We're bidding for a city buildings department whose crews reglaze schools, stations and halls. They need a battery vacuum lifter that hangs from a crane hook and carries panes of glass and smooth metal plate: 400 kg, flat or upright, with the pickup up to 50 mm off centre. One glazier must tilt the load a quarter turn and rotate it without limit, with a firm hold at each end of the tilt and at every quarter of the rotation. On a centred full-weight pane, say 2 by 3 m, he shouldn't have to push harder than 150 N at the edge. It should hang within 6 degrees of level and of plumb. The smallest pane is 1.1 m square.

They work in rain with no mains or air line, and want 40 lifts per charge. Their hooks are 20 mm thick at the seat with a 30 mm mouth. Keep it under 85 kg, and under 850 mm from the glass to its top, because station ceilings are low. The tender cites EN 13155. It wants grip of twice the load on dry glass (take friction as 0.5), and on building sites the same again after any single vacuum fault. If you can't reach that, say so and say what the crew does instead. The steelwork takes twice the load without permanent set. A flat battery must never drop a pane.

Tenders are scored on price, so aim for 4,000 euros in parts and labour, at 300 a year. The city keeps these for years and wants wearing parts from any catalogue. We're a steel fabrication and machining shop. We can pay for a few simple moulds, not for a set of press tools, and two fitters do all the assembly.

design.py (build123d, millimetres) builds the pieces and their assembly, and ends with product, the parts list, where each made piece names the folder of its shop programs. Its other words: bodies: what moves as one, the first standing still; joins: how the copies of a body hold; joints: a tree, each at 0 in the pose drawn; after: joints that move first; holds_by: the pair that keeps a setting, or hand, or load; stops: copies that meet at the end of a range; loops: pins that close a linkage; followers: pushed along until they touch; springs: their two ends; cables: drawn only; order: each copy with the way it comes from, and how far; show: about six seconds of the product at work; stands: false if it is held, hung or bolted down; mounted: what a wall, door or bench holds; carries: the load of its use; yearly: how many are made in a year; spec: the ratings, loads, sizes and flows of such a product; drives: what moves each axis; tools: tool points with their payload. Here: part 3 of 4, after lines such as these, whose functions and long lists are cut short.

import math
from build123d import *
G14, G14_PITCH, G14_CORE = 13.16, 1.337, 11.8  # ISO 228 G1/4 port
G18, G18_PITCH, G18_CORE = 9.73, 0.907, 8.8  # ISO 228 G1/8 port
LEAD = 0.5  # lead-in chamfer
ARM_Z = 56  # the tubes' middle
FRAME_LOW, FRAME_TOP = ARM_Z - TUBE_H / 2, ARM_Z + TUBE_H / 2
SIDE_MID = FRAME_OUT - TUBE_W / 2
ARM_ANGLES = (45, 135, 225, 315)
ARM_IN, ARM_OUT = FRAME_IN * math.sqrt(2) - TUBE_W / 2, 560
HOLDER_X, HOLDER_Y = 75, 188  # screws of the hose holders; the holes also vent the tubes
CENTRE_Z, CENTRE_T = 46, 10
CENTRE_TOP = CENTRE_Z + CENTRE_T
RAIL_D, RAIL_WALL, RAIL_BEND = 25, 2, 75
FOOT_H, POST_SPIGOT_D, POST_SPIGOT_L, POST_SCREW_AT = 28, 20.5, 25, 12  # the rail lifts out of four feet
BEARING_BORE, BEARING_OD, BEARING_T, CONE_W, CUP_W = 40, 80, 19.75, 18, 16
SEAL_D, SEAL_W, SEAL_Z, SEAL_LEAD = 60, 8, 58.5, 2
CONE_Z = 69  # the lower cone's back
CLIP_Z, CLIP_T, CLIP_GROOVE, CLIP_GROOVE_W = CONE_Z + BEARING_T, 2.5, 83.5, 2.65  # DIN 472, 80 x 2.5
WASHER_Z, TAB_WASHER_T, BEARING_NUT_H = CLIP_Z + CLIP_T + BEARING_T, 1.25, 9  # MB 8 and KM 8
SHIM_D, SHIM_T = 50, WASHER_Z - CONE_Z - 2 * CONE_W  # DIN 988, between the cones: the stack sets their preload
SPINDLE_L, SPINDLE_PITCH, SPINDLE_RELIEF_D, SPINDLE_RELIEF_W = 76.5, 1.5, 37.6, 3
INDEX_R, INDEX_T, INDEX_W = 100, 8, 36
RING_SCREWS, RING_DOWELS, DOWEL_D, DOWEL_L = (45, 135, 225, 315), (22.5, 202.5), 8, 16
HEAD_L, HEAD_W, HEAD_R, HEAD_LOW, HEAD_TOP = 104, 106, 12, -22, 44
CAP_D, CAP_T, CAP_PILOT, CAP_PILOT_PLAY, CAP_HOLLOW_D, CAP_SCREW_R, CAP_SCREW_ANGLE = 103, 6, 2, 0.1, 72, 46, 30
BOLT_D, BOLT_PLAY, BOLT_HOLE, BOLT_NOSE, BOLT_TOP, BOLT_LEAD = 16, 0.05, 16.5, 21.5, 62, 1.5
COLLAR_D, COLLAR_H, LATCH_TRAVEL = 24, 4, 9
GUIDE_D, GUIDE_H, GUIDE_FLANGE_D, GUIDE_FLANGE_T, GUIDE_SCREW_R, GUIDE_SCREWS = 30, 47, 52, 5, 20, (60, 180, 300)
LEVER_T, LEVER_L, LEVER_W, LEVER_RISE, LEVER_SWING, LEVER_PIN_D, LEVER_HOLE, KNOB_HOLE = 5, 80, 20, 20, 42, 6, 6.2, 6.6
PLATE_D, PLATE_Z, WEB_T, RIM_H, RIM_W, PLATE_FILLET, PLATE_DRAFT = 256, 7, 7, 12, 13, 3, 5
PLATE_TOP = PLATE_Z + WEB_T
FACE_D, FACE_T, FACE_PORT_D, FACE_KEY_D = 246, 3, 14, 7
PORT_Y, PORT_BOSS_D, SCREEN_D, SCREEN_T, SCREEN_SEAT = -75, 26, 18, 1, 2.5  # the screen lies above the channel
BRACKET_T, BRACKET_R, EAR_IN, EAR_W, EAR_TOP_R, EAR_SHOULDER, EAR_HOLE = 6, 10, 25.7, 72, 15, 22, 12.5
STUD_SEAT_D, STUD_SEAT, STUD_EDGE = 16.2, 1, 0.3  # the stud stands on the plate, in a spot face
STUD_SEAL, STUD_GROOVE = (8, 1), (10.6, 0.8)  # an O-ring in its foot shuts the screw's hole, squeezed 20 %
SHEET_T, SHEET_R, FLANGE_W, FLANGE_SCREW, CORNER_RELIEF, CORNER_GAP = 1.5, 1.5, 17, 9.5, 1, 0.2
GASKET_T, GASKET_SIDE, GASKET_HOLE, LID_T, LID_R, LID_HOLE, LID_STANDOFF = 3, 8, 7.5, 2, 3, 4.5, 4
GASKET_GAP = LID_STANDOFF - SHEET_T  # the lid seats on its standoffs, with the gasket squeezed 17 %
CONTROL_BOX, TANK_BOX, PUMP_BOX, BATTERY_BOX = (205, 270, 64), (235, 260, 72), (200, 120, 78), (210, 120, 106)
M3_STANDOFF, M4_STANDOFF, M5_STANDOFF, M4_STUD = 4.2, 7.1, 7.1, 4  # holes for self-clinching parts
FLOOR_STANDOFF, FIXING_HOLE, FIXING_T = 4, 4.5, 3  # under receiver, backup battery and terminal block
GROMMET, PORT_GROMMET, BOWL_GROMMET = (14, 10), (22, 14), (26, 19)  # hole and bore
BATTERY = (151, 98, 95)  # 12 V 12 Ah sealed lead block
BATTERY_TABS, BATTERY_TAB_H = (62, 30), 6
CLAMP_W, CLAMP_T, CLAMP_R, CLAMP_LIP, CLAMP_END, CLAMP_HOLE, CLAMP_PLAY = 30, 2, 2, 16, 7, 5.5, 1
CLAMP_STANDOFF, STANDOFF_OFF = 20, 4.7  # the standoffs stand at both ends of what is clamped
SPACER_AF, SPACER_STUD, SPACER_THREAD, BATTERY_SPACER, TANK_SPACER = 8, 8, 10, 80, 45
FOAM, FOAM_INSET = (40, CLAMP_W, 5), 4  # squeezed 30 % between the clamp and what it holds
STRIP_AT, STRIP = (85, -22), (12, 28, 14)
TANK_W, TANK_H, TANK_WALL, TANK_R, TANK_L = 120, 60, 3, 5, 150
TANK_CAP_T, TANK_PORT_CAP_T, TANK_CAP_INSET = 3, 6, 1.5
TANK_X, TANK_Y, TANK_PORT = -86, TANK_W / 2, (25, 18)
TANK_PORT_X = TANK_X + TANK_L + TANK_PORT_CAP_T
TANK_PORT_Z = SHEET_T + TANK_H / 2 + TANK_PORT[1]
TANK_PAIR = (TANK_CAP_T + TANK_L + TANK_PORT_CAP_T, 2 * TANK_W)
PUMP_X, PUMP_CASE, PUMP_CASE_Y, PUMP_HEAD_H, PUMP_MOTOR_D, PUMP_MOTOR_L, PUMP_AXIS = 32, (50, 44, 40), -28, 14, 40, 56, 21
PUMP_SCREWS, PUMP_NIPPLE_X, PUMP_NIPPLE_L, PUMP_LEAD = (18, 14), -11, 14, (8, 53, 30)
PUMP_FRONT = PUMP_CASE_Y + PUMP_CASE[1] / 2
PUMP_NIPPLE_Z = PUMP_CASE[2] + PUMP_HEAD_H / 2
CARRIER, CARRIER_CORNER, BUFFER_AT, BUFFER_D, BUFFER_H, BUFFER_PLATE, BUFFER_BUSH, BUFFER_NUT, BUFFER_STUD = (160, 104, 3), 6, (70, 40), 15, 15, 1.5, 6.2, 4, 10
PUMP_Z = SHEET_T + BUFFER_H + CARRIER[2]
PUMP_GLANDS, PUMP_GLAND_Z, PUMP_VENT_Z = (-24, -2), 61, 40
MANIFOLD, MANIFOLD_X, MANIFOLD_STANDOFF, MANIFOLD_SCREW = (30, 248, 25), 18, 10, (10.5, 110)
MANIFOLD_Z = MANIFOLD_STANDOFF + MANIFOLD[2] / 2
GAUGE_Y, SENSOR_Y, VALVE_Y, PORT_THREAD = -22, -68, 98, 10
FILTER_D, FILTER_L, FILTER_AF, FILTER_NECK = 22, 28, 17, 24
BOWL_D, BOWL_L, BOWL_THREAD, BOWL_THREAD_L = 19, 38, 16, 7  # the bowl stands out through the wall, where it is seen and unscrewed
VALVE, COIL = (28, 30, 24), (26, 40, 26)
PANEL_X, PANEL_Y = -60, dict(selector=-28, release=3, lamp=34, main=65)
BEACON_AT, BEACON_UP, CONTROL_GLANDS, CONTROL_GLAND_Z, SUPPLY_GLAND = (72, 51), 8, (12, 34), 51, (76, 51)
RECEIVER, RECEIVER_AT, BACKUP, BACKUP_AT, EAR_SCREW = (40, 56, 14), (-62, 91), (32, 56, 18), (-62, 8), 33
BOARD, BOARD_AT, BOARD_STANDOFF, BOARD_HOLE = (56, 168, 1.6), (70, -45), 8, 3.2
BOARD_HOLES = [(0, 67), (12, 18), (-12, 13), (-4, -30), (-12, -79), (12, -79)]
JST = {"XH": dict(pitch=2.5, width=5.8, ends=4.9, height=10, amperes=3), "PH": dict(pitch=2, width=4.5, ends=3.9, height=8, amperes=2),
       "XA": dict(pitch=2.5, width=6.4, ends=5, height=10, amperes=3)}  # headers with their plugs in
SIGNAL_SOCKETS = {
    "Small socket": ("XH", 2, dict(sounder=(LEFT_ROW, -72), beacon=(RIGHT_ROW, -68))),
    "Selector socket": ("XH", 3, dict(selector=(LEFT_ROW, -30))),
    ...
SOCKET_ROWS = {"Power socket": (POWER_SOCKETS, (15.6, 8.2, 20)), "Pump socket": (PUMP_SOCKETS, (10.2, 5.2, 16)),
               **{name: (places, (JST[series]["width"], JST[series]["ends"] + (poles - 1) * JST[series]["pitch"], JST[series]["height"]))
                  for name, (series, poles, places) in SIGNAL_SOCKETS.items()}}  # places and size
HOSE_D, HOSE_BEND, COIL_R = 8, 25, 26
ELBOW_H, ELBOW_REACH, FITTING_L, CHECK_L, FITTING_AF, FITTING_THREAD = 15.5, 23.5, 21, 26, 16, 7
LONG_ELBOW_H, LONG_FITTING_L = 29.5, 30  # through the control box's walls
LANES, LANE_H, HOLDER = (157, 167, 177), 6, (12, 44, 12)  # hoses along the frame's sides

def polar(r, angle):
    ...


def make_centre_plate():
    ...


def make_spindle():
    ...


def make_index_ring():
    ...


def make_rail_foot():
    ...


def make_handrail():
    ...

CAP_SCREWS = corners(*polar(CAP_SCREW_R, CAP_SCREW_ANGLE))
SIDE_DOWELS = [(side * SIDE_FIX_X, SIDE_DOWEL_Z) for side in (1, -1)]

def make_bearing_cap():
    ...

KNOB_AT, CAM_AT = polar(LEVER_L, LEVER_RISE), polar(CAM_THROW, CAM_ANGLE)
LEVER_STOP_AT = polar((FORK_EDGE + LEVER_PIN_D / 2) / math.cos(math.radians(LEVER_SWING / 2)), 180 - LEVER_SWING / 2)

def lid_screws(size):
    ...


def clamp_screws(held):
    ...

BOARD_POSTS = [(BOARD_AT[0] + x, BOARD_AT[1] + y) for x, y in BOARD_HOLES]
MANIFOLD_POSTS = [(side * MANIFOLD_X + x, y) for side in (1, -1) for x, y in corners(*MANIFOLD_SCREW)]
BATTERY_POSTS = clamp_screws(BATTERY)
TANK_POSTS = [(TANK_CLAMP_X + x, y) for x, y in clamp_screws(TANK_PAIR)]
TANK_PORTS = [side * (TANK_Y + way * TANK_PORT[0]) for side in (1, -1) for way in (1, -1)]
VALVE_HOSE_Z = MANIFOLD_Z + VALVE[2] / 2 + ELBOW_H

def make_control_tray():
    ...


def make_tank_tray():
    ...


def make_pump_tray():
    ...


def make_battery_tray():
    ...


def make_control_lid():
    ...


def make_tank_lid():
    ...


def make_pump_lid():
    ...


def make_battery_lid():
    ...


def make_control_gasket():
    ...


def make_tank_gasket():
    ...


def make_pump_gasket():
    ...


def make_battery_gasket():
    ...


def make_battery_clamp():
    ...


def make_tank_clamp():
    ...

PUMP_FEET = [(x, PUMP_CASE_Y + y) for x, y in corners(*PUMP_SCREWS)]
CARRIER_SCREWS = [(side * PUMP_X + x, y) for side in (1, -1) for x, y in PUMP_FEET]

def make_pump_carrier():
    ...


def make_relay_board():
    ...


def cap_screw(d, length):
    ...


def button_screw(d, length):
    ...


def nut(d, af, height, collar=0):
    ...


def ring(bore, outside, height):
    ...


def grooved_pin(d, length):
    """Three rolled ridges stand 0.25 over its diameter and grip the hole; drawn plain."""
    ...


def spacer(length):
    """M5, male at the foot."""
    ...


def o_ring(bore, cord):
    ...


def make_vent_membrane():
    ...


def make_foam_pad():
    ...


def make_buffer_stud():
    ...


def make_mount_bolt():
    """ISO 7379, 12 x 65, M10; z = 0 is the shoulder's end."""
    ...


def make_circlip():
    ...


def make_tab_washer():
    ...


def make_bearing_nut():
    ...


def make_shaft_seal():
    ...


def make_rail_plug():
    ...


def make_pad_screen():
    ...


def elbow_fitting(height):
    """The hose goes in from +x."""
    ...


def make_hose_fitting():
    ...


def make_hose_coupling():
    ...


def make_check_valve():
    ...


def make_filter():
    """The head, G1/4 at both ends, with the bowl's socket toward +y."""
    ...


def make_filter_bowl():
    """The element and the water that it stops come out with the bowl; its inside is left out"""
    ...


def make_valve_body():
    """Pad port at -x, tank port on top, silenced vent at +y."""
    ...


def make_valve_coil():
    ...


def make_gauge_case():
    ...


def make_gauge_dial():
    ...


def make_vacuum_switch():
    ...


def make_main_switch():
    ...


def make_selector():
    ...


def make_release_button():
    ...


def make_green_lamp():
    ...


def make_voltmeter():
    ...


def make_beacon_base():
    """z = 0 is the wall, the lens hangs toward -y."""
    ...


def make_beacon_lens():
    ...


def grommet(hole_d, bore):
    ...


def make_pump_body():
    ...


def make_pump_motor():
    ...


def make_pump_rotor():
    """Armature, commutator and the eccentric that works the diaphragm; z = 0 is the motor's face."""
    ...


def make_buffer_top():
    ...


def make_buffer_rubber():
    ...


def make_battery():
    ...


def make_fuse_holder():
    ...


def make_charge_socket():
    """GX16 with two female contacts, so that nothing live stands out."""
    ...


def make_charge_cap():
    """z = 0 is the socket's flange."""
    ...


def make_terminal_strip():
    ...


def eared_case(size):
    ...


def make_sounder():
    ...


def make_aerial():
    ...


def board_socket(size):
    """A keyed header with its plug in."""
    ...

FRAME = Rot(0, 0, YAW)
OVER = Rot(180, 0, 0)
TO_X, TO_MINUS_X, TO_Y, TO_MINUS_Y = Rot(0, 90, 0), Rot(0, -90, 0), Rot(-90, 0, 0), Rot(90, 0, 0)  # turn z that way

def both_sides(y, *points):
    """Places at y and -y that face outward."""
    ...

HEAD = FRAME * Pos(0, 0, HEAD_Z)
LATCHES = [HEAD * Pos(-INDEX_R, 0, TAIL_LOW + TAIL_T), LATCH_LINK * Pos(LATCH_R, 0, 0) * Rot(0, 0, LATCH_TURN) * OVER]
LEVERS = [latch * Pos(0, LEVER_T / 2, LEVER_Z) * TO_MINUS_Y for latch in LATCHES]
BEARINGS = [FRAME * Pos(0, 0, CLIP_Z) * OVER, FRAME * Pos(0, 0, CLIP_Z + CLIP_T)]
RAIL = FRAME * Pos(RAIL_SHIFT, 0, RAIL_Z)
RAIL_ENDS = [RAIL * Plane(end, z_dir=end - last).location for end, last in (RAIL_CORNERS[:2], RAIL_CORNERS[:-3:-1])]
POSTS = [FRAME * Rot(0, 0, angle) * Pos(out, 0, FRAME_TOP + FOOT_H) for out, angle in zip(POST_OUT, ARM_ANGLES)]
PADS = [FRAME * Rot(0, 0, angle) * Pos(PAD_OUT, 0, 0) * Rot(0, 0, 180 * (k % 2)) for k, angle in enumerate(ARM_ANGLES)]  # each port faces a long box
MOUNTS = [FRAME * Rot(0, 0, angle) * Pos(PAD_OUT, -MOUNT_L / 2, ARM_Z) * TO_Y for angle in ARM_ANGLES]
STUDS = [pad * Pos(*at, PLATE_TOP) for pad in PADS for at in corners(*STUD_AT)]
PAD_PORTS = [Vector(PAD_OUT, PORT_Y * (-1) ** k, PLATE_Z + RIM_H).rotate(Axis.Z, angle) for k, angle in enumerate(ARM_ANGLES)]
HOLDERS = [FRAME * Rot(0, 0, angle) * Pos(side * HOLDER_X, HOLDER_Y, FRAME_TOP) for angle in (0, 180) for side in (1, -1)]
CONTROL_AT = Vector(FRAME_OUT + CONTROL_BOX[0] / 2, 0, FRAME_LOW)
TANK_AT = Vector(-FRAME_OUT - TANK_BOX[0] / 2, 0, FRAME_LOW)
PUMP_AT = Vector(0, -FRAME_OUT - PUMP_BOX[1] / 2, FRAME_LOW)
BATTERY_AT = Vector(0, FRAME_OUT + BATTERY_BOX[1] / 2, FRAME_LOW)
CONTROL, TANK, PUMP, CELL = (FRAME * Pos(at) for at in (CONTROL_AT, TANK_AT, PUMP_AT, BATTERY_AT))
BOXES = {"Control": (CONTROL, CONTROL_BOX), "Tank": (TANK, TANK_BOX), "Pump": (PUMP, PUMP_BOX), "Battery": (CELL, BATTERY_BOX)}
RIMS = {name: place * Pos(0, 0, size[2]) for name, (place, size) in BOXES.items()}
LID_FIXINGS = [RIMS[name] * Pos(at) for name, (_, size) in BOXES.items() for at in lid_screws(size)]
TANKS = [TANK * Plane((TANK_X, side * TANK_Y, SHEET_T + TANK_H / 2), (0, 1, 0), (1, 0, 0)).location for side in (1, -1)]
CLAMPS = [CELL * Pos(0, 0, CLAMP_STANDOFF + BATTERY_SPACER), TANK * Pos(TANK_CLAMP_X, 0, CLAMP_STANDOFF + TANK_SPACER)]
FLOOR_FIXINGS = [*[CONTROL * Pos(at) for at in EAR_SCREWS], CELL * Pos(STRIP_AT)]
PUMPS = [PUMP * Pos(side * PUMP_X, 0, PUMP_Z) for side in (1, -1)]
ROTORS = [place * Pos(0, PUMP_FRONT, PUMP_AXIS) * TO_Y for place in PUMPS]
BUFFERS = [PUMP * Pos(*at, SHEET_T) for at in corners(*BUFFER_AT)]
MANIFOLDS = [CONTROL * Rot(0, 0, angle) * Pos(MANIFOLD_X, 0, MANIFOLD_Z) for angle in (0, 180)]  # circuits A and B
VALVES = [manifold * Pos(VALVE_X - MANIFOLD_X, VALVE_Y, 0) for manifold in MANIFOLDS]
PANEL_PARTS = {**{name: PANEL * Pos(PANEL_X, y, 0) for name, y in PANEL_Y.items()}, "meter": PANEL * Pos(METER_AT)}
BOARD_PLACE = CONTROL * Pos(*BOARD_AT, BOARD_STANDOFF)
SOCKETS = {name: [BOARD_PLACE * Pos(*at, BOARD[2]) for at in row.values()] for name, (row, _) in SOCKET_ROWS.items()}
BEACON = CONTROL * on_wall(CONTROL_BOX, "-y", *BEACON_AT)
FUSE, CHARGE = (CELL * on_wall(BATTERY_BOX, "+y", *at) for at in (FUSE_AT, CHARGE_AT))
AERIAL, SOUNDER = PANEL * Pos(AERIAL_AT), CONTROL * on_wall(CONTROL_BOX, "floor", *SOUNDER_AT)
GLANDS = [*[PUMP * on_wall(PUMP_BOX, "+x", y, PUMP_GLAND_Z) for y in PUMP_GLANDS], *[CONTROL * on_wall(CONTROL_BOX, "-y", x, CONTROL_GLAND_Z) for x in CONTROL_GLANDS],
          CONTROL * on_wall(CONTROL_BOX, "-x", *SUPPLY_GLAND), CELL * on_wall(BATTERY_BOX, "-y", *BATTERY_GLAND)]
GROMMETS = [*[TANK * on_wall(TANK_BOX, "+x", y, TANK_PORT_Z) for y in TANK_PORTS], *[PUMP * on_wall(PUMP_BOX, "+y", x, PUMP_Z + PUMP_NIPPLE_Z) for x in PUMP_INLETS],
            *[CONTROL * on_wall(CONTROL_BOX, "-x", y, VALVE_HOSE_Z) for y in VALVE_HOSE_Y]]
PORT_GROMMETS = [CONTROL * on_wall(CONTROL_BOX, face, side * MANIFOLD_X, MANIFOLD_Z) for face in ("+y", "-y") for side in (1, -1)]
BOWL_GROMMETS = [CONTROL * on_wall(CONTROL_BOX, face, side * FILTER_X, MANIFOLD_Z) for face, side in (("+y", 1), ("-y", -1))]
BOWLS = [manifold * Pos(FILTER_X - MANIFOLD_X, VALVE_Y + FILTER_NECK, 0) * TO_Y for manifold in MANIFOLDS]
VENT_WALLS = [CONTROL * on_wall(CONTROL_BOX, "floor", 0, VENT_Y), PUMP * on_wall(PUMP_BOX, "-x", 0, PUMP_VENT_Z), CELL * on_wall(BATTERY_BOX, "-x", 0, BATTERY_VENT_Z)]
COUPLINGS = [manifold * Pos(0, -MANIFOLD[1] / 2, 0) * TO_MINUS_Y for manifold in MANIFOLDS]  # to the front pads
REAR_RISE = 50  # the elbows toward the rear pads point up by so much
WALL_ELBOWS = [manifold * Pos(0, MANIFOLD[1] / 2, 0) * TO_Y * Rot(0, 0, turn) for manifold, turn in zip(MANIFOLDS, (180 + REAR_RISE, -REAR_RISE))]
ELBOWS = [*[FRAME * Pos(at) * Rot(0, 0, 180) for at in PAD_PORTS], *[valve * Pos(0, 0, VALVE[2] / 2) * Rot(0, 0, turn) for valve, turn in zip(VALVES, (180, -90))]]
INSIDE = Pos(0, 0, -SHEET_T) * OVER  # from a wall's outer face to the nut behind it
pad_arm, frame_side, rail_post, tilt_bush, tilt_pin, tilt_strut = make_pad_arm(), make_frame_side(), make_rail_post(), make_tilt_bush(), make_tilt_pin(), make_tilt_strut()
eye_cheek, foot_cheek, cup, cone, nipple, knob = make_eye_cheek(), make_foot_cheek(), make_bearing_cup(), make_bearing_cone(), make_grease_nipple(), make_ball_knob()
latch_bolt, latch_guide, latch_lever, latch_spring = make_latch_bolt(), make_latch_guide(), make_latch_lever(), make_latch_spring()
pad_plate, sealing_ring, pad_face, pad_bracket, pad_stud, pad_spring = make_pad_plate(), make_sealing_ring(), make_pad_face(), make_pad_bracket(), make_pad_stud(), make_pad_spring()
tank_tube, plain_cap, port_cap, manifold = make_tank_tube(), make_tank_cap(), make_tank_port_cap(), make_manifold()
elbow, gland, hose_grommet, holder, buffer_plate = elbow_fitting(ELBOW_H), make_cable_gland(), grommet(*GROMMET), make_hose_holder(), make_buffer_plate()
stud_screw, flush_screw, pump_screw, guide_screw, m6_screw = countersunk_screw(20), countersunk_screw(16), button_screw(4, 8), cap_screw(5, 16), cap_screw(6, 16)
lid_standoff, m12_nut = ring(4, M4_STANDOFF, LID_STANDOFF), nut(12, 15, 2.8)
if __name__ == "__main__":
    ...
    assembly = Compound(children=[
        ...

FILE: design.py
        *[place * grooved_pin(DOWEL_D, DOWEL_L) for place in (*both_sides((HEAD_W - DOWEL_L) / 2, *SIDE_DOWELS), *[FRAME * Pos(*polar(INDEX_R, a), CENTRE_TOP + INDEX_T - LEAD - DOWEL_L) for a in RING_DOWELS])],  # Dowel
        *[place * cup for place in BEARINGS],  # Bearing cup
        *[place * cone for place in BEARINGS],  # Bearing cone
        FRAME * Pos(0, 0, CONE_Z + CONE_W) * ring(BEARING_BORE + 0.2, SHIM_D, SHIM_T),  # Bearing shims-1
        FRAME * Pos(0, 0, CLIP_Z) * make_circlip(),  # Circlip-1
        FRAME * Pos(0, 0, SEAL_Z) * make_shaft_seal(),  # Shaft seal-1
        FRAME * Pos(0, 0, WASHER_Z) * make_tab_washer(),  # Tab washer-1
        FRAME * Pos(0, 0, WASHER_Z + TAB_WASHER_T) * make_bearing_nut(),  # Bearing nut-1
        HEAD * Pos(0, 0, HEAD_TOP) * make_bearing_cap(),  # Bearing cap-1
        *[HEAD * Pos(*at, HEAD_TOP + CAP_T) * guide_screw for at in CAP_SCREWS],  # Cap screw
        *[latch * latch_bolt for latch in LATCHES],  # Latch bolt
        *[latch * Pos(0, 0, COLLAR_H) * latch_spring for latch in LATCHES],  # Latch spring
        *[latch * latch_guide for latch in LATCHES],  # Latch guide
        *[latch * Pos(*polar(GUIDE_SCREW_R, a), GUIDE_FLANGE_T) * guide_screw for latch in LATCHES for a in GUIDE_SCREWS],  # Guide screw
        *[lever * latch_lever for lever in LEVERS],  # Latch lever
        *[lever * Pos(0, 0, (LEVER_T - BOLT_D) / 2) * grooved_pin(LEVER_PIN_D, BOLT_D) for lever in LEVERS],  # Lever pin
        *[lever * Pos(*LEVER_STOP_AT, (LEVER_T - BOLT_D) / 2) * grooved_pin(LEVER_PIN_D, BOLT_D) for lever in LEVERS],  # Lever stop
        *[lever * Pos(*KNOB_AT, LEVER_T) * knob for lever in LEVERS],  # Ball knob
        *[lever * Pos(KNOB_AT) * OVER * m6_screw for lever in LEVERS],  # Knob screw
        FRAME * Pos(0, 0, CENTRE_Z) * make_centre_plate(),  # Centre plate-1
        FRAME * Pos(0, 0, CENTRE_Z) * make_spindle(),  # Spindle-1
        *[FRAME * Rot(0, 0, angle - 45) * Pos(0, SIDE_MID, ARM_Z) * frame_side for angle in ARM_ANGLES],  # Frame side
        *[FRAME * Rot(0, 0, angle) * Pos(ARM_IN, 0, ARM_Z) * pad_arm for angle in ARM_ANGLES],  # Pad arm
        FRAME * Pos(0, 0, CENTRE_TOP) * make_index_ring(),  # Index ring-1
        *[FRAME * Pos(*polar(INDEX_R, a), CENTRE_TOP + INDEX_T) * flush_screw for a in RING_SCREWS],  # Ring screw
        *[post * Pos(0, 0, -FOOT_H) * make_rail_foot() for post in POSTS],  # Rail foot
        *[post * rail_post for post in POSTS],  # Rail post
        RAIL * make_handrail(),  # Handrail-1
        *[end * make_rail_plug() for end in RAIL_ENDS],  # Rail plug
        *[post * Pos(RAIL_D / 2, 0, -POST_SCREW_AT) * TO_X * button_screw(6, 12) for post in POSTS],  # Rail screw
        *[pad * Pos(0, 0, PLATE_Z) * pad_plate for pad in PADS],  # Pad plate
        *[pad * sealing_ring for pad in PADS],  # Sealing ring
        *[pad * Pos(0, 0, PLATE_Z - FACE_T) * pad_face for pad in PADS],  # Pad face
        *[pad * Pos(0, PORT_Y, PLATE_Z + SCREEN_SEAT - SCREEN_T) * make_pad_screen() for pad in PADS],  # Pad screen
        *[pad * Pos(0, 0, PLATE_TOP) * pad_bracket for pad in PADS],  # Pad bracket
        *[stud * Pos(0, 0, STUD_GROOVE[1] / 2 - STUD_SEAT) * o_ring(*STUD_SEAL) for stud in STUDS],  # Stud seal
        *[stud * pad_stud for stud in STUDS],  # Pad stud
        *[stud * Pos(0, 0, BRACKET_T) * pad_spring for stud in STUDS],  # Pad spring
        *[stud * Pos(0, 0, -WEB_T) * OVER * stud_screw for stud in STUDS],  # Stud screw
        *[mount * make_mount_bolt() for mount in MOUNTS],  # Mount bolt
        *[mount * OVER * ring(10.5, 20, 2) for mount in MOUNTS],  # Mount washer
        *[mount * OVER * Pos(0, 0, 2) * nut(10, 16, 8.4, 3) for mount in MOUNTS],  # Mount nut
        *[place * elbow for place in ELBOWS],  # Elbow
        *[place * holder for place in HOLDERS],  # Hose holder
        *[place * Pos(0, 0, HOLDER[2]) * cap_screw(4, 16) for place in HOLDERS],  # Holder screw
        CONTROL * make_control_tray(),  # Control tray-1
        TANK * make_tank_tray(),  # Tank tray-1
        PUMP * make_pump_tray(),  # Pump tray-1
        CELL * make_battery_tray(),  # Battery tray-1
        RIMS["Control"] * Pos(0, 0, GASKET_GAP - GASKET_T) * make_control_gasket(),  # Control gasket-1
        RIMS["Tank"] * Pos(0, 0, GASKET_GAP - GASKET_T) * make_tank_gasket(),  # Tank gasket-1
        RIMS["Pump"] * Pos(0, 0, GASKET_GAP - GASKET_T) * make_pump_gasket(),  # Pump gasket-1
        RIMS["Battery"] * Pos(0, 0, GASKET_GAP - GASKET_T) * make_battery_gasket(),  # Battery gasket-1
        RIMS["Control"] * Pos(0, 0, GASKET_GAP) * make_control_lid(),  # Control lid-1
        RIMS["Tank"] * Pos(0, 0, GASKET_GAP) * make_tank_lid(),  # Tank lid-1
        RIMS["Pump"] * Pos(0, 0, GASKET_GAP) * make_pump_lid(),  # Pump lid-1
        RIMS["Battery"] * Pos(0, 0, GASKET_GAP) * make_battery_lid(),  # Battery lid-1
        *[place * Pos(0, 0, -SHEET_T) * lid_standoff for place in LID_FIXINGS],  # Lid standoff
        *[place * Pos(0, 0, GASKET_GAP + LID_T) * button_screw(4, 6) for place in LID_FIXINGS],  # Lid screw
        *[place * gland for place in GLANDS],  # Cable gland
        *[place * INSIDE * m12_nut for place in (*GLANDS, BEACON)],  # Gland nut
        *[place * hose_grommet for place in GROMMETS],  # Grommet
        *[place * grommet(*PORT_GROMMET) for place in PORT_GROMMETS],  # Port grommet
        *[place * grommet(*BOWL_GROMMET) for place in BOWL_GROMMETS],  # Bowl grommet
        *[place * INSIDE * make_vent_membrane() for place in VENT_WALLS],  # Vent membrane

        CELL * Pos(0, 0, SHEET_T) * make_battery(),  # Battery-1
        CLAMPS[0] * make_battery_clamp(),  # Battery clamp-1
        CLAMPS[1] * make_tank_clamp(),  # Tank clamp-1
        *[box * Pos(at) * ring(5, M5_STANDOFF, CLAMP_STANDOFF) for box, posts in ((CELL, BATTERY_POSTS), (TANK, TANK_POSTS)) for at in posts],  # Clamp standoff
        *[CELL * Pos(*at, CLAMP_STANDOFF) * Rot(0, 0, 90) * spacer(BATTERY_SPACER) for at in BATTERY_POSTS],  # Battery spacer
        *[TANK * Pos(*at, CLAMP_STANDOFF) * Rot(0, 0, 90) * spacer(TANK_SPACER) for at in TANK_POSTS],  # Tank spacer
        *[place * Pos(side * ((held[0] - FOAM[0]) / 2 - FOAM_INSET), 0, 0) * make_foam_pad() for place, held in zip(CLAMPS, (BATTERY, TANK_PAIR)) for side in (1, -1)],  # Foam pad
        *[place * Pos(*at, CLAMP_T) * button_screw(5, 10) for place, held in zip(CLAMPS, (BATTERY, TANK_PAIR)) for at in clamp_screws(held)],  # Clamp screw
        FUSE * make_fuse_holder(),  # Fuse holder-1
        FUSE * INSIDE * nut(15, 18, 3),  # Fuse nut-1
        CHARGE * make_charge_socket(),  # Charge socket-1
        CHARGE * INSIDE * nut(16, 19, 2.5),  # Charge nut-1
        CHARGE * Pos(0, 0, 2.5) * make_charge_cap(),  # Charge cap-1
        CELL * Pos(*STRIP_AT, SHEET_T) * make_terminal_strip(),  # Terminal strip-1
        *[place * tank_tube for place in TANKS],  # Tank tube
        *[place * Pos(0, 0, -TANK_CAP_T) * plain_cap for place in TANKS],  # Tank cap
        *[place * Pos(0, 0, TANK_L) * port_cap for place in TANKS],  # Tank port cap
        *[TANK * Pos(TANK_PORT_X, y, TANK_PORT_Z) * TO_X * make_hose_fitting() for y in TANK_PORTS[::2]],  # Hose fitting
        *[TANK * Pos(TANK_PORT_X, y, TANK_PORT_Z) * TO_X * make_check_valve() for y in TANK_PORTS[1::2]],  # Check valve
        PUMP * Pos(0, 0, SHEET_T + BUFFER_H) * make_pump_carrier(),  # Pump carrier-1
        *[place * make_pump_body() for place in PUMPS],  # Pump body
        *[place * make_pump_motor() for place in PUMPS],  # Pump motor
        *[place * make_pump_rotor() for place in ROTORS],  # Pump rotor
        *[PUMP * Pos(*at, SHEET_T + BUFFER_H) * OVER * pump_screw for at in CARRIER_SCREWS],  # Pump screw
        *[place * Pos(0, 0, -SHEET_T) * make_buffer_stud() for place in BUFFERS],  # Buffer stud
        *[place * buffer_plate for place in BUFFERS],  # Buffer plate
        *[place * Pos(0, 0, BUFFER_H) * make_buffer_top() for place in BUFFERS],  # Buffer top
        *[place * make_buffer_rubber() for place in BUFFERS],  # Buffer rubber
        *[place * Pos(0, 0, BUFFER_H + CARRIER[2]) * nut(4, 7, 3.2, 1.8) for place in BUFFERS],  # Carrier nut
        *[place * manifold for place in MANIFOLDS],  # Manifold
        *[CONTROL * Pos(at) * ring(4, M4_STANDOFF, MANIFOLD_STANDOFF) for at in MANIFOLD_POSTS],  # Manifold standoff
        *[CONTROL * Pos(*at, MANIFOLD_STANDOFF + MANIFOLD[2]) * cap_screw(4, 30) for at in MANIFOLD_POSTS],  # Manifold screw
        *[place * Pos(MANIFOLD[0] / 2, VALVE_Y, 0) * TO_X * make_filter() for place in MANIFOLDS],  # Filter
        *[place * make_filter_bowl() for place in BOWLS],  # Filter bowl
        *[place * make_valve_body() for place in VALVES],  # Valve body
        *[place * make_valve_coil() for place in VALVES],  # Valve coil
        *[place * Pos(0, GAUGE_Y, MANIFOLD[2] / 2) * make_gauge_case() for place in MANIFOLDS],  # Gauge case
        *[place * Pos(0, GAUGE_Y, MANIFOLD[2] / 2) * make_gauge_dial() for place in MANIFOLDS],  # Gauge dial
        *[place * Pos(0, SENSOR_Y, MANIFOLD[2] / 2) * make_vacuum_switch() for place in MANIFOLDS],  # Vacuum switch
        *[place * make_hose_coupling() for place in COUPLINGS],  # Hose coupling
        *[place * elbow_fitting(LONG_ELBOW_H) for place in WALL_ELBOWS],  # Coupling elbow
        PANEL_PARTS["main"] * make_main_switch(),  # Main switch-1
        PANEL_PARTS["selector"] * make_selector(),  # Selector-1
        PANEL_PARTS["release"] * make_release_button(),  # Release button-1
        PANEL_PARTS["lamp"] * make_green_lamp(),  # Green lamp-1
        PANEL_PARTS["meter"] * make_voltmeter(),  # Voltmeter-1
        *[place * Pos(0, 0, -LID_T) * OVER * nut(22, 26, 2.5) for place in PANEL_PARTS.values()],  # Panel nut
        BEACON * make_beacon_base(),  # Beacon base-1
        BEACON * make_beacon_lens(),  # Beacon lens-1
        CONTROL * Pos(*RECEIVER_AT, SHEET_T) * eared_case(RECEIVER),  # Receiver-1
        CONTROL * Pos(*BACKUP_AT, SHEET_T) * eared_case(BACKUP),  # Backup battery-1
        *[place * ring(3, M3_STANDOFF, FLOOR_STANDOFF) for place in FLOOR_FIXINGS],  # Floor standoff
        *[place * Pos(0, 0, SHEET_T + FIXING_T) * button_screw(3, 4) for place in FLOOR_FIXINGS],  # Floor screw
        *[BOARD_PLACE * Pos(*at, BOARD[2]) * button_screw(3, 6) for at in BOARD_HOLES],  # Board screw
        AERIAL * make_aerial(),  # Aerial-1
        SOUNDER * make_sounder(),  # Sounder-1
        *[place * nut(8, 11, 2.5) for place in (AERIAL * Pos(0, 0, -LID_T) * OVER, SOUNDER * INSIDE)],  # Aerial nut
        *[CONTROL * Pos(at) * ring(3, M3_STANDOFF, BOARD_STANDOFF) for at in BOARD_POSTS],  # Board standoff
        BOARD_PLACE * make_relay_board(),  # Relay board-1
        *[place * board_socket(SOCKET_ROWS["Power socket"][1]) for place in SOCKETS["Power socket"]],  # Power socket
        *[place * board_socket(SOCKET_ROWS["Pump socket"][1]) for place in SOCKETS["Pump socket"]],  # Pump socket
        *[place * board_socket(SOCKET_ROWS["Small socket"][1]) for place in SOCKETS["Small socket"]],  # Small socket
        *[place * board_socket(SOCKET_ROWS["Selector socket"][1]) for place in SOCKETS["Selector socket"]],  # Selector socket
        *[place * board_socket(SOCKET_ROWS["Wide socket"][1]) for place in SOCKETS["Wide socket"]],  # Wide socket
        *[place * board_socket(SOCKET_ROWS["Backup socket"][1]) for place in SOCKETS["Backup socket"]],  # Backup socket
        *[place * board_socket(SOCKET_ROWS["Lamp socket"][1]) for place in SOCKETS["Lamp socket"]],  # Lamp socket
        *[place * board_socket(SOCKET_ROWS["Sensor socket"][1]) for place in SOCKETS["Sensor socket"]],  # Sensor socket
        *[place * board_socket(SOCKET_ROWS["Release socket"][1]) for place in SOCKETS["Release socket"]],  # Release socket
        *[place * board_socket(SOCKET_ROWS["Meter socket"][1]) for place in SOCKETS["Meter socket"]],  # Meter socket
        *[place * board_socket(SOCKET_ROWS["Radio socket"][1]) for place in SOCKETS["Radio socket"]],  # Radio socket
    ])


# ---------------------------------------------------------------- hoses and cables

def spot(place, *at):
    return list((place * Pos(*at or (0, 0, 0))).position)


def way(place, *direction):
    return list((place * Pos(*direction)).position - place.position)


def course(points, radius):
    """Points and directions of a cable that runs straight between the points and rounds each corner."""
    points = [Vector(p) for p in points]
    run = [(points[0], (points[1] - points[0]).normalized())]
    for a, b, c in zip(points, points[1:], points[2:]):
        before, after = (b - a).normalized(), (c - b).normalized()
        cut = radius * math.tan(math.radians(before.get_angle(after)) / 2)
        run += [(b - before * cut, before), (b + after * cut, after)]
    run.append((points[-1], (points[-1] - points[-2]).normalized()))
    return [step for step, last in zip(run, [None, *run]) if not last or (step[0] - last[0]).length > 0.5]


def coil(port, end, turns):
    """The coiled part of a pad's hose: from its elbow, in turns about an axis that ends at that point."""
    start = port + Vector(-ELBOW_REACH, 0, ELBOW_H + COIL_R)
    drift, steps, run = Vector(end) - start, round(4 * turns), []
    for k in range(steps + 1):
        x, z = polar(1, -90 - 360 * turns * k / steps)
        run.append((start + drift * (k / steps) + Vector(x, 0, z) * COIL_R, (Vector(z, 0, -x) * (2 * math.pi * COIL_R * turns) + drift).normalized()))
    return run


def cable(d, finish, run, pad=None):
    """With pad, its first quarter turn rides on that pad."""
    return {"d": d, "finish": finish, "through": [[f"pad {pad}" if pad and k < 2 else "frame", spot(FRAME, *at), way(FRAME, *to)] for k, (at, to) in enumerate(run)]}


def wire(d, *points, finish="black rubber"):
    return cable(d, finish, course(points, 3 * d + 1))


def hose(*points):
    return cable(HOSE_D, "black plastic", course(points, HOSE_BEND))


def pad_hose(pad, end, turns, *points):
    wound = coil(PAD_PORTS[pad - 1], end, turns)
    return cable(HOSE_D, "#e0482c plastic", wound + course([wound[-1][0], *points], HOSE_BEND)[1:], pad)


def in_box(origin):
    return lambda *at: origin + Vector(*at)


control, tank, pump, cell = (in_box(at) for at in (CONTROL_AT, TANK_AT, PUMP_AT, BATTERY_AT))
LANE_Z, COIL_END, WALL_Y = FRAME_TOP + LANE_H, 197, CONTROL_BOX[1] / 2
UNDER_Z, WIRE_Z, TOP_Z = 5.5, 39, 58  # leads pass under the manifolds, between them and the dials, or under the lid
SUPPLY_D = 6.8  # 2 x 2.5 mm2


def plug(name, level=WIRE_Z):
    """The last two points of a lead: over its socket on the board, and on the plug."""
    (x, y), size = next((row[name], size) for row, size in SOCKET_ROWS.values() if name in row)
    return [control(BOARD_AT[0] + x, BOARD_AT[1] + y, z) for z in (level, BOARD_STANDOFF + BOARD[2] + size[2])]


def front_hose(pad, side, x):
    mouth = control(x, side * (MANIFOLD[1] / 2 + LONG_FITTING_L), MANIFOLD_Z)
    return pad_hose(pad, (CONTROL_AT.X + MANIFOLD_X + 44, side * COIL_END, mouth.Z + 14), 5.1, (mouth.X, side * (COIL_END - 2), mouth.Z), mouth)


def rear_hose(pad, side, x):
    axis = control(x, side * (MANIFOLD[1] / 2 + LONG_ELBOW_H), MANIFOLD_Z)
    out = Vector(-1, 0, 0).rotate(Axis.Y, REAR_RISE)
    over = axis + out * ((LANE_Z + 10 - axis.Z) / out.Z + 6)
    start = PAD_PORTS[pad - 1].X - ELBOW_REACH
    return pad_hose(pad, (start, side * COIL_END, 90), 4.5, (start + 32, side * (COIL_END - 2), 90 + COIL_R), (start + 76, side * 186, LANE_Z + 2), (-130, side * LANES[1], LANE_Z),
                    (over.X - 50, side * LANES[1], LANE_Z), over, axis + out * ELBOW_REACH)


def valve_hose(side, wall_y, *inside):
    y, z, lane = side * (TANK_Y + TANK_PORT[0]), FRAME_LOW + TANK_PORT_Z, side * LANES[0]
    return hose(tank(TANK_PORT_X + FITTING_L, y, TANK_PORT_Z), (-170, y, z), (-170, lane, LANE_Z), (170, lane, LANE_Z),
                (170, wall_y, FRAME_LOW + VALVE_HOSE_Z), *[control(*at, VALVE_HOSE_Z) for at in inside])


def pump_hose(side, x, lane):
    """Both keep clear of the lifting arm's foot as the frame turns: the long one lies low, in the holder's outer lane, and the short one passes over it"""
    y, z, level, out = side * (TANK_Y - TANK_PORT[0]), FRAME_LOW + TANK_PORT_Z, FRAME_LOW + PUMP_Z + PUMP_NIPPLE_Z, -LANES[2]
    low = [(-lane, -80, LANE_Z), (-lane, out, LANE_Z + 14), (-HOLDER_X - 20, out, LANE_Z), (20 - HOLDER_X, out, LANE_Z)]
    high = [(-lane, -120, level), (-lane, out, level)]
    return hose(tank(TANK_PORT_X + CHECK_L, y, TANK_PORT_Z), (-lane, y, z), *(low if side > 0 else high), (x, out, level),
                pump(x, PUMP_FRONT + PUMP_NIPPLE_L, PUMP_Z + PUMP_NIPPLE_Z))


def pump_cable(side, gland_y, gland_x, name, finish):
    x, y, z = PUMP_LEAD
    turn_x, level, out_y, inner_y, lane = 72 + 3 * side, PUMP_Z + z, -WALL_Y - 46 + 5 * side, -106 + 5 * side, 64 - 4 * side
    dip = [] if side > 0 else [pump(-PUMP_X + x + 8, y, level), pump(PUMP_X - x - 16, y, level - 10), pump(PUMP_X + x + 10, y, level - 10)]
    run = [(-70, out_y), (gland_x, out_y), (gland_x, inner_y), (lane, inner_y), (lane, -30)]
    return wire(5, pump(side * PUMP_X + x, y, level), *dip, pump(turn_x, y, level - 10 * bool(dip)), pump(turn_x, gland_y, PUMP_GLAND_Z), pump(150, gland_y, PUMP_GLAND_Z),
                *[control(*at, CONTROL_GLAND_Z) for at in run], *plug(name, CONTROL_GLAND_Z), finish=finish)


def panel_lead(name, lane, over):
    """A loop under the switch lets the lid be lifted until the plug is in reach."""
    y, high, low = PANEL_Y[name], 46, 23
    return wire(3, control(PANEL_X - 11, y, high), control(PANEL_X - 31, y, high), control(PANEL_X - 31, y, low), control(PANEL_X + 14, lane, low),
                control(PANEL_X + 23, lane, WIRE_Z), control(over, lane, WIRE_Z), *plug(name))


def floor_lead(d, name, x, y, riser):
    return wire(d, control(x, y, UNDER_Z), control(*riser, UNDER_Z), control(*riser, WIRE_Z - 4), *plug(name, WIRE_Z - 4))


TAB_X, TAB_Z = BATTERY_TABS[0] + 8, SHEET_T + BATTERY[2] + BATTERY_TAB_H / 2
STRIP_TOP, SUPPLY_Z = SHEET_T + STRIP[2], SUPPLY_GLAND[1]


# ---------------------------------------------------------------- product

def each(name, *numbers):
    """The copies 1 to n of a piece, or those from the first number to the second."""
    first, last = numbers if len(numbers) == 2 else (1, *numbers)
    return [f"{name}-{k}" for k in range(first, last + 1)]


def one(*names, number=1):
    return [f"{name}-{number}" for name in names]


def put(copies, place=FRAME, towards=(0, 0, 1), travel=120):
    return {"put": copies, "from": way(place, *towards), "travel": travel}


def slid(copies, place, *moves):
    """It comes along these moves, given from its place outward."""
    return {"put": copies, "path": [way(place, *move) for move in moves]}


def made(name, material, finish, **more):
    return {name: {"folder": name.lower().replace(" ", "_"), "material": material, "finish": finish, **more}}


def unit(name, material, finish, grams, *threads, **more):
    return {"bought": name, "material": material, "finish": finish, "grams": grams, **({"threads": list(threads)} if threads else {}), **more}


def male(d, pitch, z0, z1):
    return {"male": True, "d": d, "pitch": pitch, "from": [0, 0, z0], "to": [0, 0, z1]}


def female(d, pitch, start, end):
    return {"male": False, "d": d, "pitch": pitch, "from": list(start), "to": list(end)}


def panel_nut(d, pitch, height, grams):
    return unit(f"hex lock nut M{d}x{pitch}", "brass", "nickel", grams, female(d, pitch, (0, 0, 0), (0, 0, height)))


ORANGE, S355, S235, DC01 = "#f08f14 paint", "structural steel S355", "mild steel S235", "steel DC01"
DOWN = (0, 0, -1)
PORT = male(G14, G14_PITCH, 0, -FITTING_THREAD)
BEARING, BUFFER, GAUGE = "taper roller bearing 30208, 40 x 80 x 19.75", "rubber buffer 15 x 15 M4, type B, 55 Shore A: a tapped hole below, a 10 mm stud above", "vacuum gauge 40 mm, -1 to 0 bar, G1/8 at the back"
ALARM_BEACON = "flashing LED beacon, 6 to 15 V, 1 W, M12 wall mount"
VACUUM_PUMP, SOLENOID_VALVE = "DC motor 12 V 42 W, 3000 rpm, with diaphragm vacuum pump head 20 L/min, -85 kPa, and thermal cut-out", "vacuum solenoid valve 3/2, G1/4, direct acting, bistable, two impulse coils 12 V 4 W"
FIRST_FIXING = dict(zip(BOXES, [sum(len(lid_screws(size)) for _, size in list(BOXES.values())[:k]) + 1 for k in range(len(BOXES))]))


def lid_parts(name, box):
    return each(name, FIRST_FIXING[box], FIRST_FIXING[box] + len(lid_screws(BOXES[box][1])) - 1)


def latch_steps(k):
    latch, lever = LATCHES[k - 1], LEVERS[k - 1]
    return [*[put(one(name, number=k), latch, travel=90) for name in ("Latch bolt", "Latch spring", "Latch guide")], put(each("Guide screw", 3 * k - 2, 3 * k), latch, travel=60),
            put(one("Grease nipple", number=k), latch, (0, 1, 0), 10),
            {"group": f"lever {k}", "steps": [{"put": one("Latch lever", number=k)}, put(one("Knob screw", number=k), lever, DOWN, 25), put(one("Ball knob", "Lever stop", number=k), lever, travel=25)]},
            put([f"@lever {k}"], latch, travel=40), put(one("Lever pin", number=k), lever, DOWN, 20)]


def sideways(copies, side, travel=40):
    return put(copies, towards=(0, side, 0), travel=travel)


def bushed(piece, bush, side, *more):
    return [{"group": piece, "steps": [{"put": [piece]}, sideways([f"Tilt bush-{bush}", *more], side)]}, sideways([f"@{piece}"], side)]


def pin_nuts(*numbers):
    return [sideways(one(name, number=k), 1 if k % 2 else -1) for k in numbers for name in ("Pin washer", "Pin nut")]


def pad_steps(k):
    pad, mount, studs = PADS[k - 1], MOUNTS[k - 1], (4 * k - 3, 4 * k)
    return [{"group": f"pad {k}", "steps": [
                {"put": one("Pad plate", number=k)}, put(one("Pad screen", number=k), pad, DOWN, 20), put(one("Elbow", number=k), pad, travel=30),
                put(each("Stud seal", *studs), pad, travel=20), put(one("Pad bracket", number=k), pad, travel=40), put(each("Pad spring", *studs), pad, travel=60), put(each("Pad stud", *studs), pad, travel=60),
                put(each("Stud screw", *studs), pad, DOWN, 30), put(one("Pad face", number=k), pad, DOWN, 20), put(one("Sealing ring", number=k), pad, DOWN, 30)]},
            put([f"@pad {k}"], pad, DOWN, 80), put(one("Mount bolt", number=k), mount, travel=80), put(one("Mount washer", number=k), mount, DOWN, 25), put(one("Mount nut", number=k), mount, DOWN, 25)]


def tray_steps(box, outward, *studs):
    place, fixings = BOXES[box][0], lid_parts("Lid standoff", box)
    rows = ((1, fixings[:len(fixings) // 2]), (-1, fixings[len(fixings) // 2:]))
    return [{"group": f"{box} box", "steps": [{"put": one(f"{box} tray")}, *[slid(row, place, (0, 0, -6), (-side * 20, 0, 0), (0, 0, 30)) for side, row in rows],
                                              *[put(copies, place, DOWN, 30) for copies in studs]]},
            put([f"@{box} box"], place, outward, 300)]


def tank_steps(k):
    place = TANKS[k - 1]
    return [{"group": f"tank {k}", "steps": [{"put": one("Tank tube", number=k)}, put(one("Tank cap", number=k), place, DOWN, 20), put(one("Tank port cap", number=k), place, travel=20),
                                             put(one("Hose fitting", "Check valve", number=k), place, travel=20)]},
            slid([f"@tank {k}"], TANK, (0, 4 * (-1) ** (k - 1), 0), (-11.5, 0, 0), (0, 0, 100))]


def manifold_steps(k, shift):
    place = MANIFOLDS[k - 1]
    return [{"group": f"circuit {k}", "steps": [
                {"put": one("Manifold", number=k)}, put(one("Filter", number=k), place, (1, 0, 0), 20), put(one("Valve body", "Valve coil", number=k), place, (1, 0, 0), 20),
                put(one("Elbow", number=k + 4), place, travel=20)]},
            slid([f"@circuit {k}"], CONTROL, (shift, 0, 0), (0, 0, 90)), put(each("Manifold screw", 4 * k - 3, 4 * k), travel=70)]


def through_wall(copies, nut_copy, place, depth=24, aside=(0, 0, 0), reach=14):
    """A part comes down outside the wall and goes in; its nut comes down into the box and onto its stud."""
    return [{"put": copies, "path": [way(place, 0, 0, reach), [0, 0, 200]]},
            {"put": [nut_copy], "path": [way(place, 0, 0, -depth), *([way(FRAME, *aside)] if any(aside) else []), [0, 0, 100]]}]


PANEL_COPIES = one("Selector", "Release button", "Green lamp", "Main switch", "Voltmeter")
SOCKET_COPIES = [copy for name, places in SOCKETS.items() for copy in each(name, len(places))]

product = {
    "name": "Battery vacuum lifter for glass and plate, 400 kg, four pads",
    "yearly": 300,
    "stands": False,
    "mounted": ["Hook spool-1"],
    "pieces": {
        **made("Hook spool", "steel C45", "blackened steel"),
        **made("Eye pin", "alloy steel 42CrMo4", "zinc steel"),
        **made("Lifting bar", S355, ORANGE), **made("Head tube", S355, ORANGE), **made("Head cap", S355, ORANGE), **made("Eye cheek", S355, ORANGE),
        **made("Foot boss", S355, ORANGE), **made("Foot cheek", S355, ORANGE), **made("Tilt link", S355, ORANGE), **made("Latch link", S355, ORANGE), **made("Tilt strut", S355, ORANGE),
        **{name: piece for pin in ("Tilt", "Strut", "Heel") for name, piece in made(f"{pin} pin", "alloy steel 42CrMo4", "zinc steel").items()},
        **made("Head", S355, ORANGE), **made("Quadrant", "steel C45", ORANGE), **made("Side plate", S355, ORANGE), **made("Bearing cap", "aluminium 6061-T6", "aluminium"),
        **made("Latch bolt", "alloy steel 42CrMo4", "blackened steel"), **made("Latch guide", "free-cutting steel 11SMnPb30", "blackened steel"),
        **made("Latch lever", "steel C45", "zinc steel"), **made("Latch spring", "spring steel", "zinc steel"),
        **made("Centre plate", S355, ORANGE), **made("Spindle", "alloy steel 42CrMo4", "ground steel"), **made("Frame side", S355, ORANGE), **made("Pad arm", S355, ORANGE),
        **made("Index ring", "steel C45", "zinc steel"), **made("Rail foot", S235, ORANGE), **made("Rail post", S235, ORANGE), **made("Handrail", S235, ORANGE),
        **made("Pad plate", "aluminium A356", "aluminium"), **made("Sealing ring", "rubber EPDM", "#c9c8bc plastic"), **made("Pad face", "rubber EPDM", "#464c46 plastic"),
        **made("Pad bracket", S355, "zinc steel"), **made("Pad stud", "free-cutting steel 11SMnPb30", "zinc steel"), **made("Pad spring", "spring steel", "zinc steel"),
        **{name: piece for box in BOXES for part, material, finish in (("tray", DC01, ORANGE), ("lid", DC01, ORANGE), ("gasket", "rubber EPDM", "black rubber"))
           for name, piece in made(f"{box} {part}", material, finish).items()},
        **made("Battery clamp", DC01, "black paint"), **made("Tank clamp", DC01, "black paint"), **made("Pump carrier", S235, "zinc steel"), **made("Manifold", "aluminium 6061-T6", "aluminium"),
        **made("Tank tube", S235, "grey paint"), **made("Tank cap", S235, "grey paint"), **made("Tank port cap", S235, "grey paint"),
        **made("Relay board", "FR4", "green plastic"),
        "Eye washer": {"bought": "ISO7089 M16"}, "Eye nut": {"bought": "ISO4035 M16"},
        "Pin washer": {"bought": "ISO7089 M12"}, "Pin nut": {"bought": "ISO7040 M12"}, "Manifold screw": {"bought": "ISO4762 M4x30"}, "Knob screw": {"bought": "ISO4762 M6x16"},
        "Cap screw": {"bought": "ISO4762 M5x16"}, "Guide screw": {"bought": "ISO4762 M5x16"}, "Holder screw": {"bought": "ISO4762 M4x16"},
        "Side screw": {"bought": "ISO10642 M8x20"}, "Stud screw": {"bought": "ISO10642 M8x20"}, "Ring screw": {"bought": "ISO10642 M8x16"},
        "Rail screw": {"bought": "ISO7380 M6x12"}, "Clamp screw": {"bought": "ISO7380 M5x10"}, "Lid screw": {"bought": "ISO7380 M4x6"}, "Pump screw": {"bought": "ISO7380 M4x8"},
        "Board screw": {"bought": "ISO7380 M3x6"}, "Floor screw": {"bought": "ISO7380 M3x4"}, "Carrier nut": {"bought": "ISO10511 M4"},
        "Mount washer": {"bought": "ISO7089 M10"}, "Mount nut": {"bought": "ISO7040 M10"},
        "Lid standoff": {"bought": "STANDOFF M4x4"}, "Floor standoff": {"bought": "STANDOFF M3x4"}, "Buffer stud": {"bought": "STUD M4x5"},
        "Clamp standoff": {"bought": "STANDOFF M5x20"}, "Board standoff": {"bought": "STANDOFF M3x8"}, "Manifold standoff": {"bought": "STANDOFF M4x10"},
        "Tilt bush": unit("flanged composite bush 20 x 23 x 11.5, flange 30", "mild steel strip with sintered bronze and PTFE lining", "tin-plated steel", 12),
        "Stop pin": unit("grooved pin ISO 8745, 16 x 20, half-length taper grooves", "steel C45", "zinc steel", 31),
        "Lever pin": unit("grooved pin ISO 8745, 6 x 16, half-length taper grooves", "steel C45", "zinc steel", 3.4),
        "Lever stop": unit("grooved pin ISO 8742, 6 x 16, centre grooves", "steel C45", "zinc steel", 3.4),
        "Dowel": unit("grooved pin ISO 8741, 8 x 16, half-length reverse taper grooves", "steel C45", "zinc steel", 6),
        "Stud seal": unit("O-ring 8 x 1, NBR 70", "rubber NBR", "black rubber", 0.03),
        **{f"{name} spacer": unit(f"hexagon spacer M5 x {length}, male-female, 8 across flats", "zinc steel", "zinc steel", round(0.43 * length), male(5, 0.8, 0, -SPACER_STUD),
                                  female(5, 0.8, (0, 0, length), (0, 0, length - SPACER_THREAD))) for name, length in (("Battery", BATTERY_SPACER), ("Tank", TANK_SPACER))},
        "Foam pad": unit("self-adhesive pad 40 x 30 x 5, closed-cell EPDM foam", "foam", "black rubber", 0.9),
        "Split pin": unit("split pin ISO 1234, 4 x 25, zinc-plated", "mild steel", "zinc steel", 2.9, set=True),
        "Mount bolt": unit("shoulder screw 12 x 65, M10, ISO 7379, 12.9, zinc flake ISO 10683", "alloy steel 12.9", "zinc flake steel", 80, male(10, 1.5, -3, -16)),
        "Grease nipple": unit("cone-head grease nipple M6 x 1, DIN 71412", "zinc steel", "zinc steel", 3.1, male(6, 1, 0, -5.5)),
        "Bearing cup": unit(BEARING, "bearing steel 100Cr6", "ground steel", 139), "Bearing cone": unit(BEARING, "bearing steel 100Cr6", "ground steel", 281),
        "Bearing shims": unit("stack of support and shim rings DIN 988, 40 x 50, 6 high", "spring steel", "ground steel", 33),
        "Circlip": unit("bore circlip DIN 472 80 x 2.5, groove 83.5 x 2.65", "spring steel", "blackened steel", 22, flexible=True),
        "Shaft seal": unit("rotary shaft seal 60 x 80 x 8, type A, nbr", "rubber", "black rubber", 39),
        "Tab washer": unit("tab washer MB 8, DIN 5406", "mild steel", "zinc steel", 12),
        "Bearing nut": unit("bearing lock nut KM 8, M40 x 1.5, DIN 981", "steel C45", "blackened steel", 85, female(BEARING_BORE, SPINDLE_PITCH, (0, 0, 0), (0, 0, BEARING_NUT_H))),
        "Ball knob": unit("ball knob DIN 319 C25, M6, black", "phenolic plastic", "black plastic", 11, female(6, 1, (0, 0, 0), (0, 0, 11))),
        "Rail plug": unit("ribbed end plug for 25 x 2 tube", "TPE", "black plastic", 3),
        "Pad screen": unit("filter screen disc 17.6 x 1, stainless mesh", "stainless steel 304", "stainless steel", 1),
        "Elbow": unit("all-metal swivel elbow G1/4 for 8 mm tube, push-in, for vacuum", "brass", "nickel", 32, PORT),
        "Coupling elbow": unit("long all-metal swivel elbow G1/4 for 8 mm tube, push-in, for vacuum", "brass", "nickel", 44, PORT),
        "Hose coupling": unit("long push-in fitting G1/4, 8 mm tube, straight, for vacuum", "brass", "nickel", 28, PORT),
        "Hose fitting": unit("push-in pneumatic fitting G1/4, 8 mm tube, straight, 10 bar", "brass", "nickel", 22, PORT),
        "Check valve": unit("vacuum check valve G1/4, 8 mm push-in", "brass", "nickel", 28, PORT),
        "Filter": unit("vacuum filter head G1/4", "aluminium", "aluminium", 34, PORT, male(G14, G14_PITCH, FILTER_L, FILTER_L + FITTING_THREAD),
                       female(BOWL_THREAD, 1, (0, FILTER_NECK, FILTER_L / 2), (0, FILTER_NECK - BOWL_THREAD_L - 2, FILTER_L / 2))),
        "Filter bowl": unit("clear screw-on water trap bowl with a hydrophobic filter element, for any mounting position", "pc", "clear", 9, male(BOWL_THREAD, 1, 0, -BOWL_THREAD_L)),
        "Valve body": unit(SOLENOID_VALVE, "aluminium", "aluminium", 60, female(G14, G14_PITCH, (-VALVE[0] / 2, 0, 0), (FITTING_THREAD + 0.5 - VALVE[0] / 2, 0, 0)),
                           female(G14, G14_PITCH, (0, 0, VALVE[2] / 2), (0, 0, VALVE[2] / 2 - FITTING_THREAD - 0.5))),
        "Valve coil": unit(SOLENOID_VALVE, "copper", "black plastic", 90),
        "Gauge case": unit(GAUGE, "brass", "black paint", 70, male(G18, G18_PITCH, 0, -8)), "Gauge dial": unit(GAUGE, "aluminium", "white paint", 1.5),
        "Vacuum switch": unit("digital vacuum switch with display, 0 to -100 kPa, G1/8, 12 V 0.5 W, two NPN outputs that close on vacuum", "pbt", "grey plastic", 45, male(G18, G18_PITCH, 0, -8)),
        "Pump body": unit(VACUUM_PUMP, "aluminium", "aluminium", 270, *[female(4, 0.7, (*at, 0), (*at, 8)) for at in PUMP_FEET]),
        "Pump motor": unit(VACUUM_PUMP, "mild steel", "zinc steel", 200), "Pump rotor": unit(VACUUM_PUMP, "electrical steel", "copper", 130),
        "Buffer plate": unit(BUFFER, "zinc steel", "zinc steel", 2.3, female(4, 0.7, (0, 0, 0), (0, 0, BUFFER_NUT))), "Buffer rubber": unit(BUFFER, "rubber", "black rubber", 2.4),
        "Buffer top": unit(BUFFER, "zinc steel", "zinc steel", 2.9, male(4, 0.7, 0, BUFFER_STUD)),
        "Hose holder": unit("tube holder for three 8 mm tubes, M4 screw", "pa6", "black plastic", 5),
        **{name: unit(f"rubber grommet, {hole_d} mm hole, {bore} mm bore, for 1.5 mm sheet", "rubber", "black rubber", grams, flexible=True)
           for name, (hole_d, bore), grams in (("Grommet", GROMMET, 1.1), ("Port grommet", PORT_GROMMET, 2.2), ("Bowl grommet", BOWL_GROMMET, 2.4))},
        "Vent membrane": unit("self-adhesive vent membrane 66 x 64, water-repellent polyester fleece, high air flow", "pet", "grey plastic", 1, flexible=True),
        "Charge cap": unit("rubber dust cap for a GX16 socket", "rubber", "black rubber", 2),
        "Cable gland": unit("nylon cable gland M12 x 1.5 for cables of 3.5 to 7 mm, IP68", "pa6", "light grey plastic", 4, male(12, 1.5, 0, -8)),
        "Gland nut": panel_nut(12, 1.5, 2.8, 2), "Fuse nut": panel_nut(15, 1, 3, 3), "Charge nut": panel_nut(16, 1, 2.5, 2.4), "Panel nut": panel_nut(22, 1, 2.5, 4.4), "Aerial nut": panel_nut(8, 0.75, 2.5, 1),
        "Battery": unit("sealed lead-acid battery 12 V 12 Ah, 151 x 98 x 95", "abs", "black plastic", 3700),
        "Fuse holder": unit("panel fuse holder 6.3 x 32 with time-lag fuse 25 A, 32 V, holder 30 A", "pbt", "black plastic", 14, male(15, 1, 0, -12)),
        "Charge socket": unit("front-mounted charging socket GX16, 2 female contacts, 7 A", "zinc alloy", "nickel", 12, male(16, 1, 0, -10)),
        "Terminal strip": unit("terminal block, 2 poles of 3 clamps, 4 mm2, 32 A, with a 5 A fuse in the charger's clamp", "pa6", "grey plastic", 12),
        "Main switch": unit("panel main switch 22 mm, rotary, 32 A 12 V DC", "pa6", "red plastic", 40, male(22, 1, 0, -14)),
        "Selector": unit("panel selector switch 22 mm, suction and release, sprung back to the middle, 5 A", "pa6", "black plastic", 36, male(22, 1, 0, -14)),
        "Release button": unit("panel push button 22 mm, momentary, red, 5 A", "pa6", "red plastic", 34, male(22, 1, 0, -14)),
        "Green lamp": unit("signal lamp 22 mm, LED, 12 V DC, 0.25 W, green", "pc", "green plastic", 19, male(22, 1, 0, -14)),
        "Voltmeter": unit("panel voltmeter 22 mm, digital, 6 to 30 V DC, 0.2 W", "pc", "black plastic", 16, male(22, 1, 0, -14)),
        "Beacon base": unit(ALARM_BEACON, "abs", "light grey plastic", 32, male(12, 1.5, 0, -8)),
        "Beacon lens": unit(ALARM_BEACON, "pc", "#c8504a plastic", 14),
        "Receiver": unit("coded radio remote receiver 433 MHz, 12 V 0.5 W, three relay channels", "abs", "black plastic", 42),
        "Backup battery": unit("battery holder with sliding cover and a 9 V alkaline block, 6LR61", "abs", "black plastic", 58),
        "Sounder": unit("piezo sounder, 6 to 15 V, 0.3 W, 95 dB, IP67, M8 stud", "abs", "black plastic", 4, male(8, 0.75, 0, -7)),
        "Aerial": unit("stub aerial 433 MHz, M8 stud, with coaxial lead", "abs", "black plastic", 6, male(8, 0.75, 0, -9)),
        "Power socket": unit("XT60 board connector with keyed plug, 2 poles, 30 A, 60 A peak", "pa6", "yellow plastic", 6.5),
        "Pump socket": unit("XT30 board connector with keyed plug, 2 poles, 15 A, 30 A peak", "pa6", "yellow plastic", 2),

        **{name: unit(f"JST {series} header with keyed plug, {poles} poles, {JST[series]['amperes']} A", "pa6", "white plastic", round(0.2 + 0.15 * poles, 1))
           for name, (series, poles, _) in SIGNAL_SOCKETS.items()},
    },
    "bodies": {
        "hook": ["Hook spool-1"],
        "lifting arm": [*one("Eye pin", "Eye washer", "Eye nut", "Split pin", "Lifting bar", "Head tube", "Head cap", "Foot boss"), *each("Eye cheek", 2), *each("Foot cheek", 2), *each("Tilt bush", 3, 6)],
        "links": [*one("Latch link", "Tilt link"), *each("Tilt pin", 2), *each("Pin washer", 4), *each("Pin nut", 4), *one("Latch guide", "Latch spring", "Grease nipple", number=2), *each("Guide screw", 4, 6)],
        "struts": [*each("Tilt strut", 2), "Strut pin-1", *each("Pin washer", 5, 6), *each("Pin nut", 5, 6), *each("Tilt bush", 7, 8)],
        "head": [*one("Head", "Quadrant", "Side plate", "Heel pin", "Circlip", "Shaft seal", "Bearing cap", "Latch guide", "Latch spring", "Grease nipple"), "Grease nipple-3",
                 *each("Guide screw", 3), *each("Cap screw", 4), *each("Side screw", 8), *each("Dowel", 4), *[copy for name in ("Tilt bush", "Stop pin", "Bearing cup") for copy in each(name, 2)]],
        **{f"{name} bolt": one("Latch bolt", "Lever pin", number=k) for k, name in ((1, "index"), (2, "tilt"))},
        **{f"{name} lever": one("Latch lever", "Lever stop", "Ball knob", "Knob screw", number=k) for k, name in ((1, "index"), (2, "tilt"))},
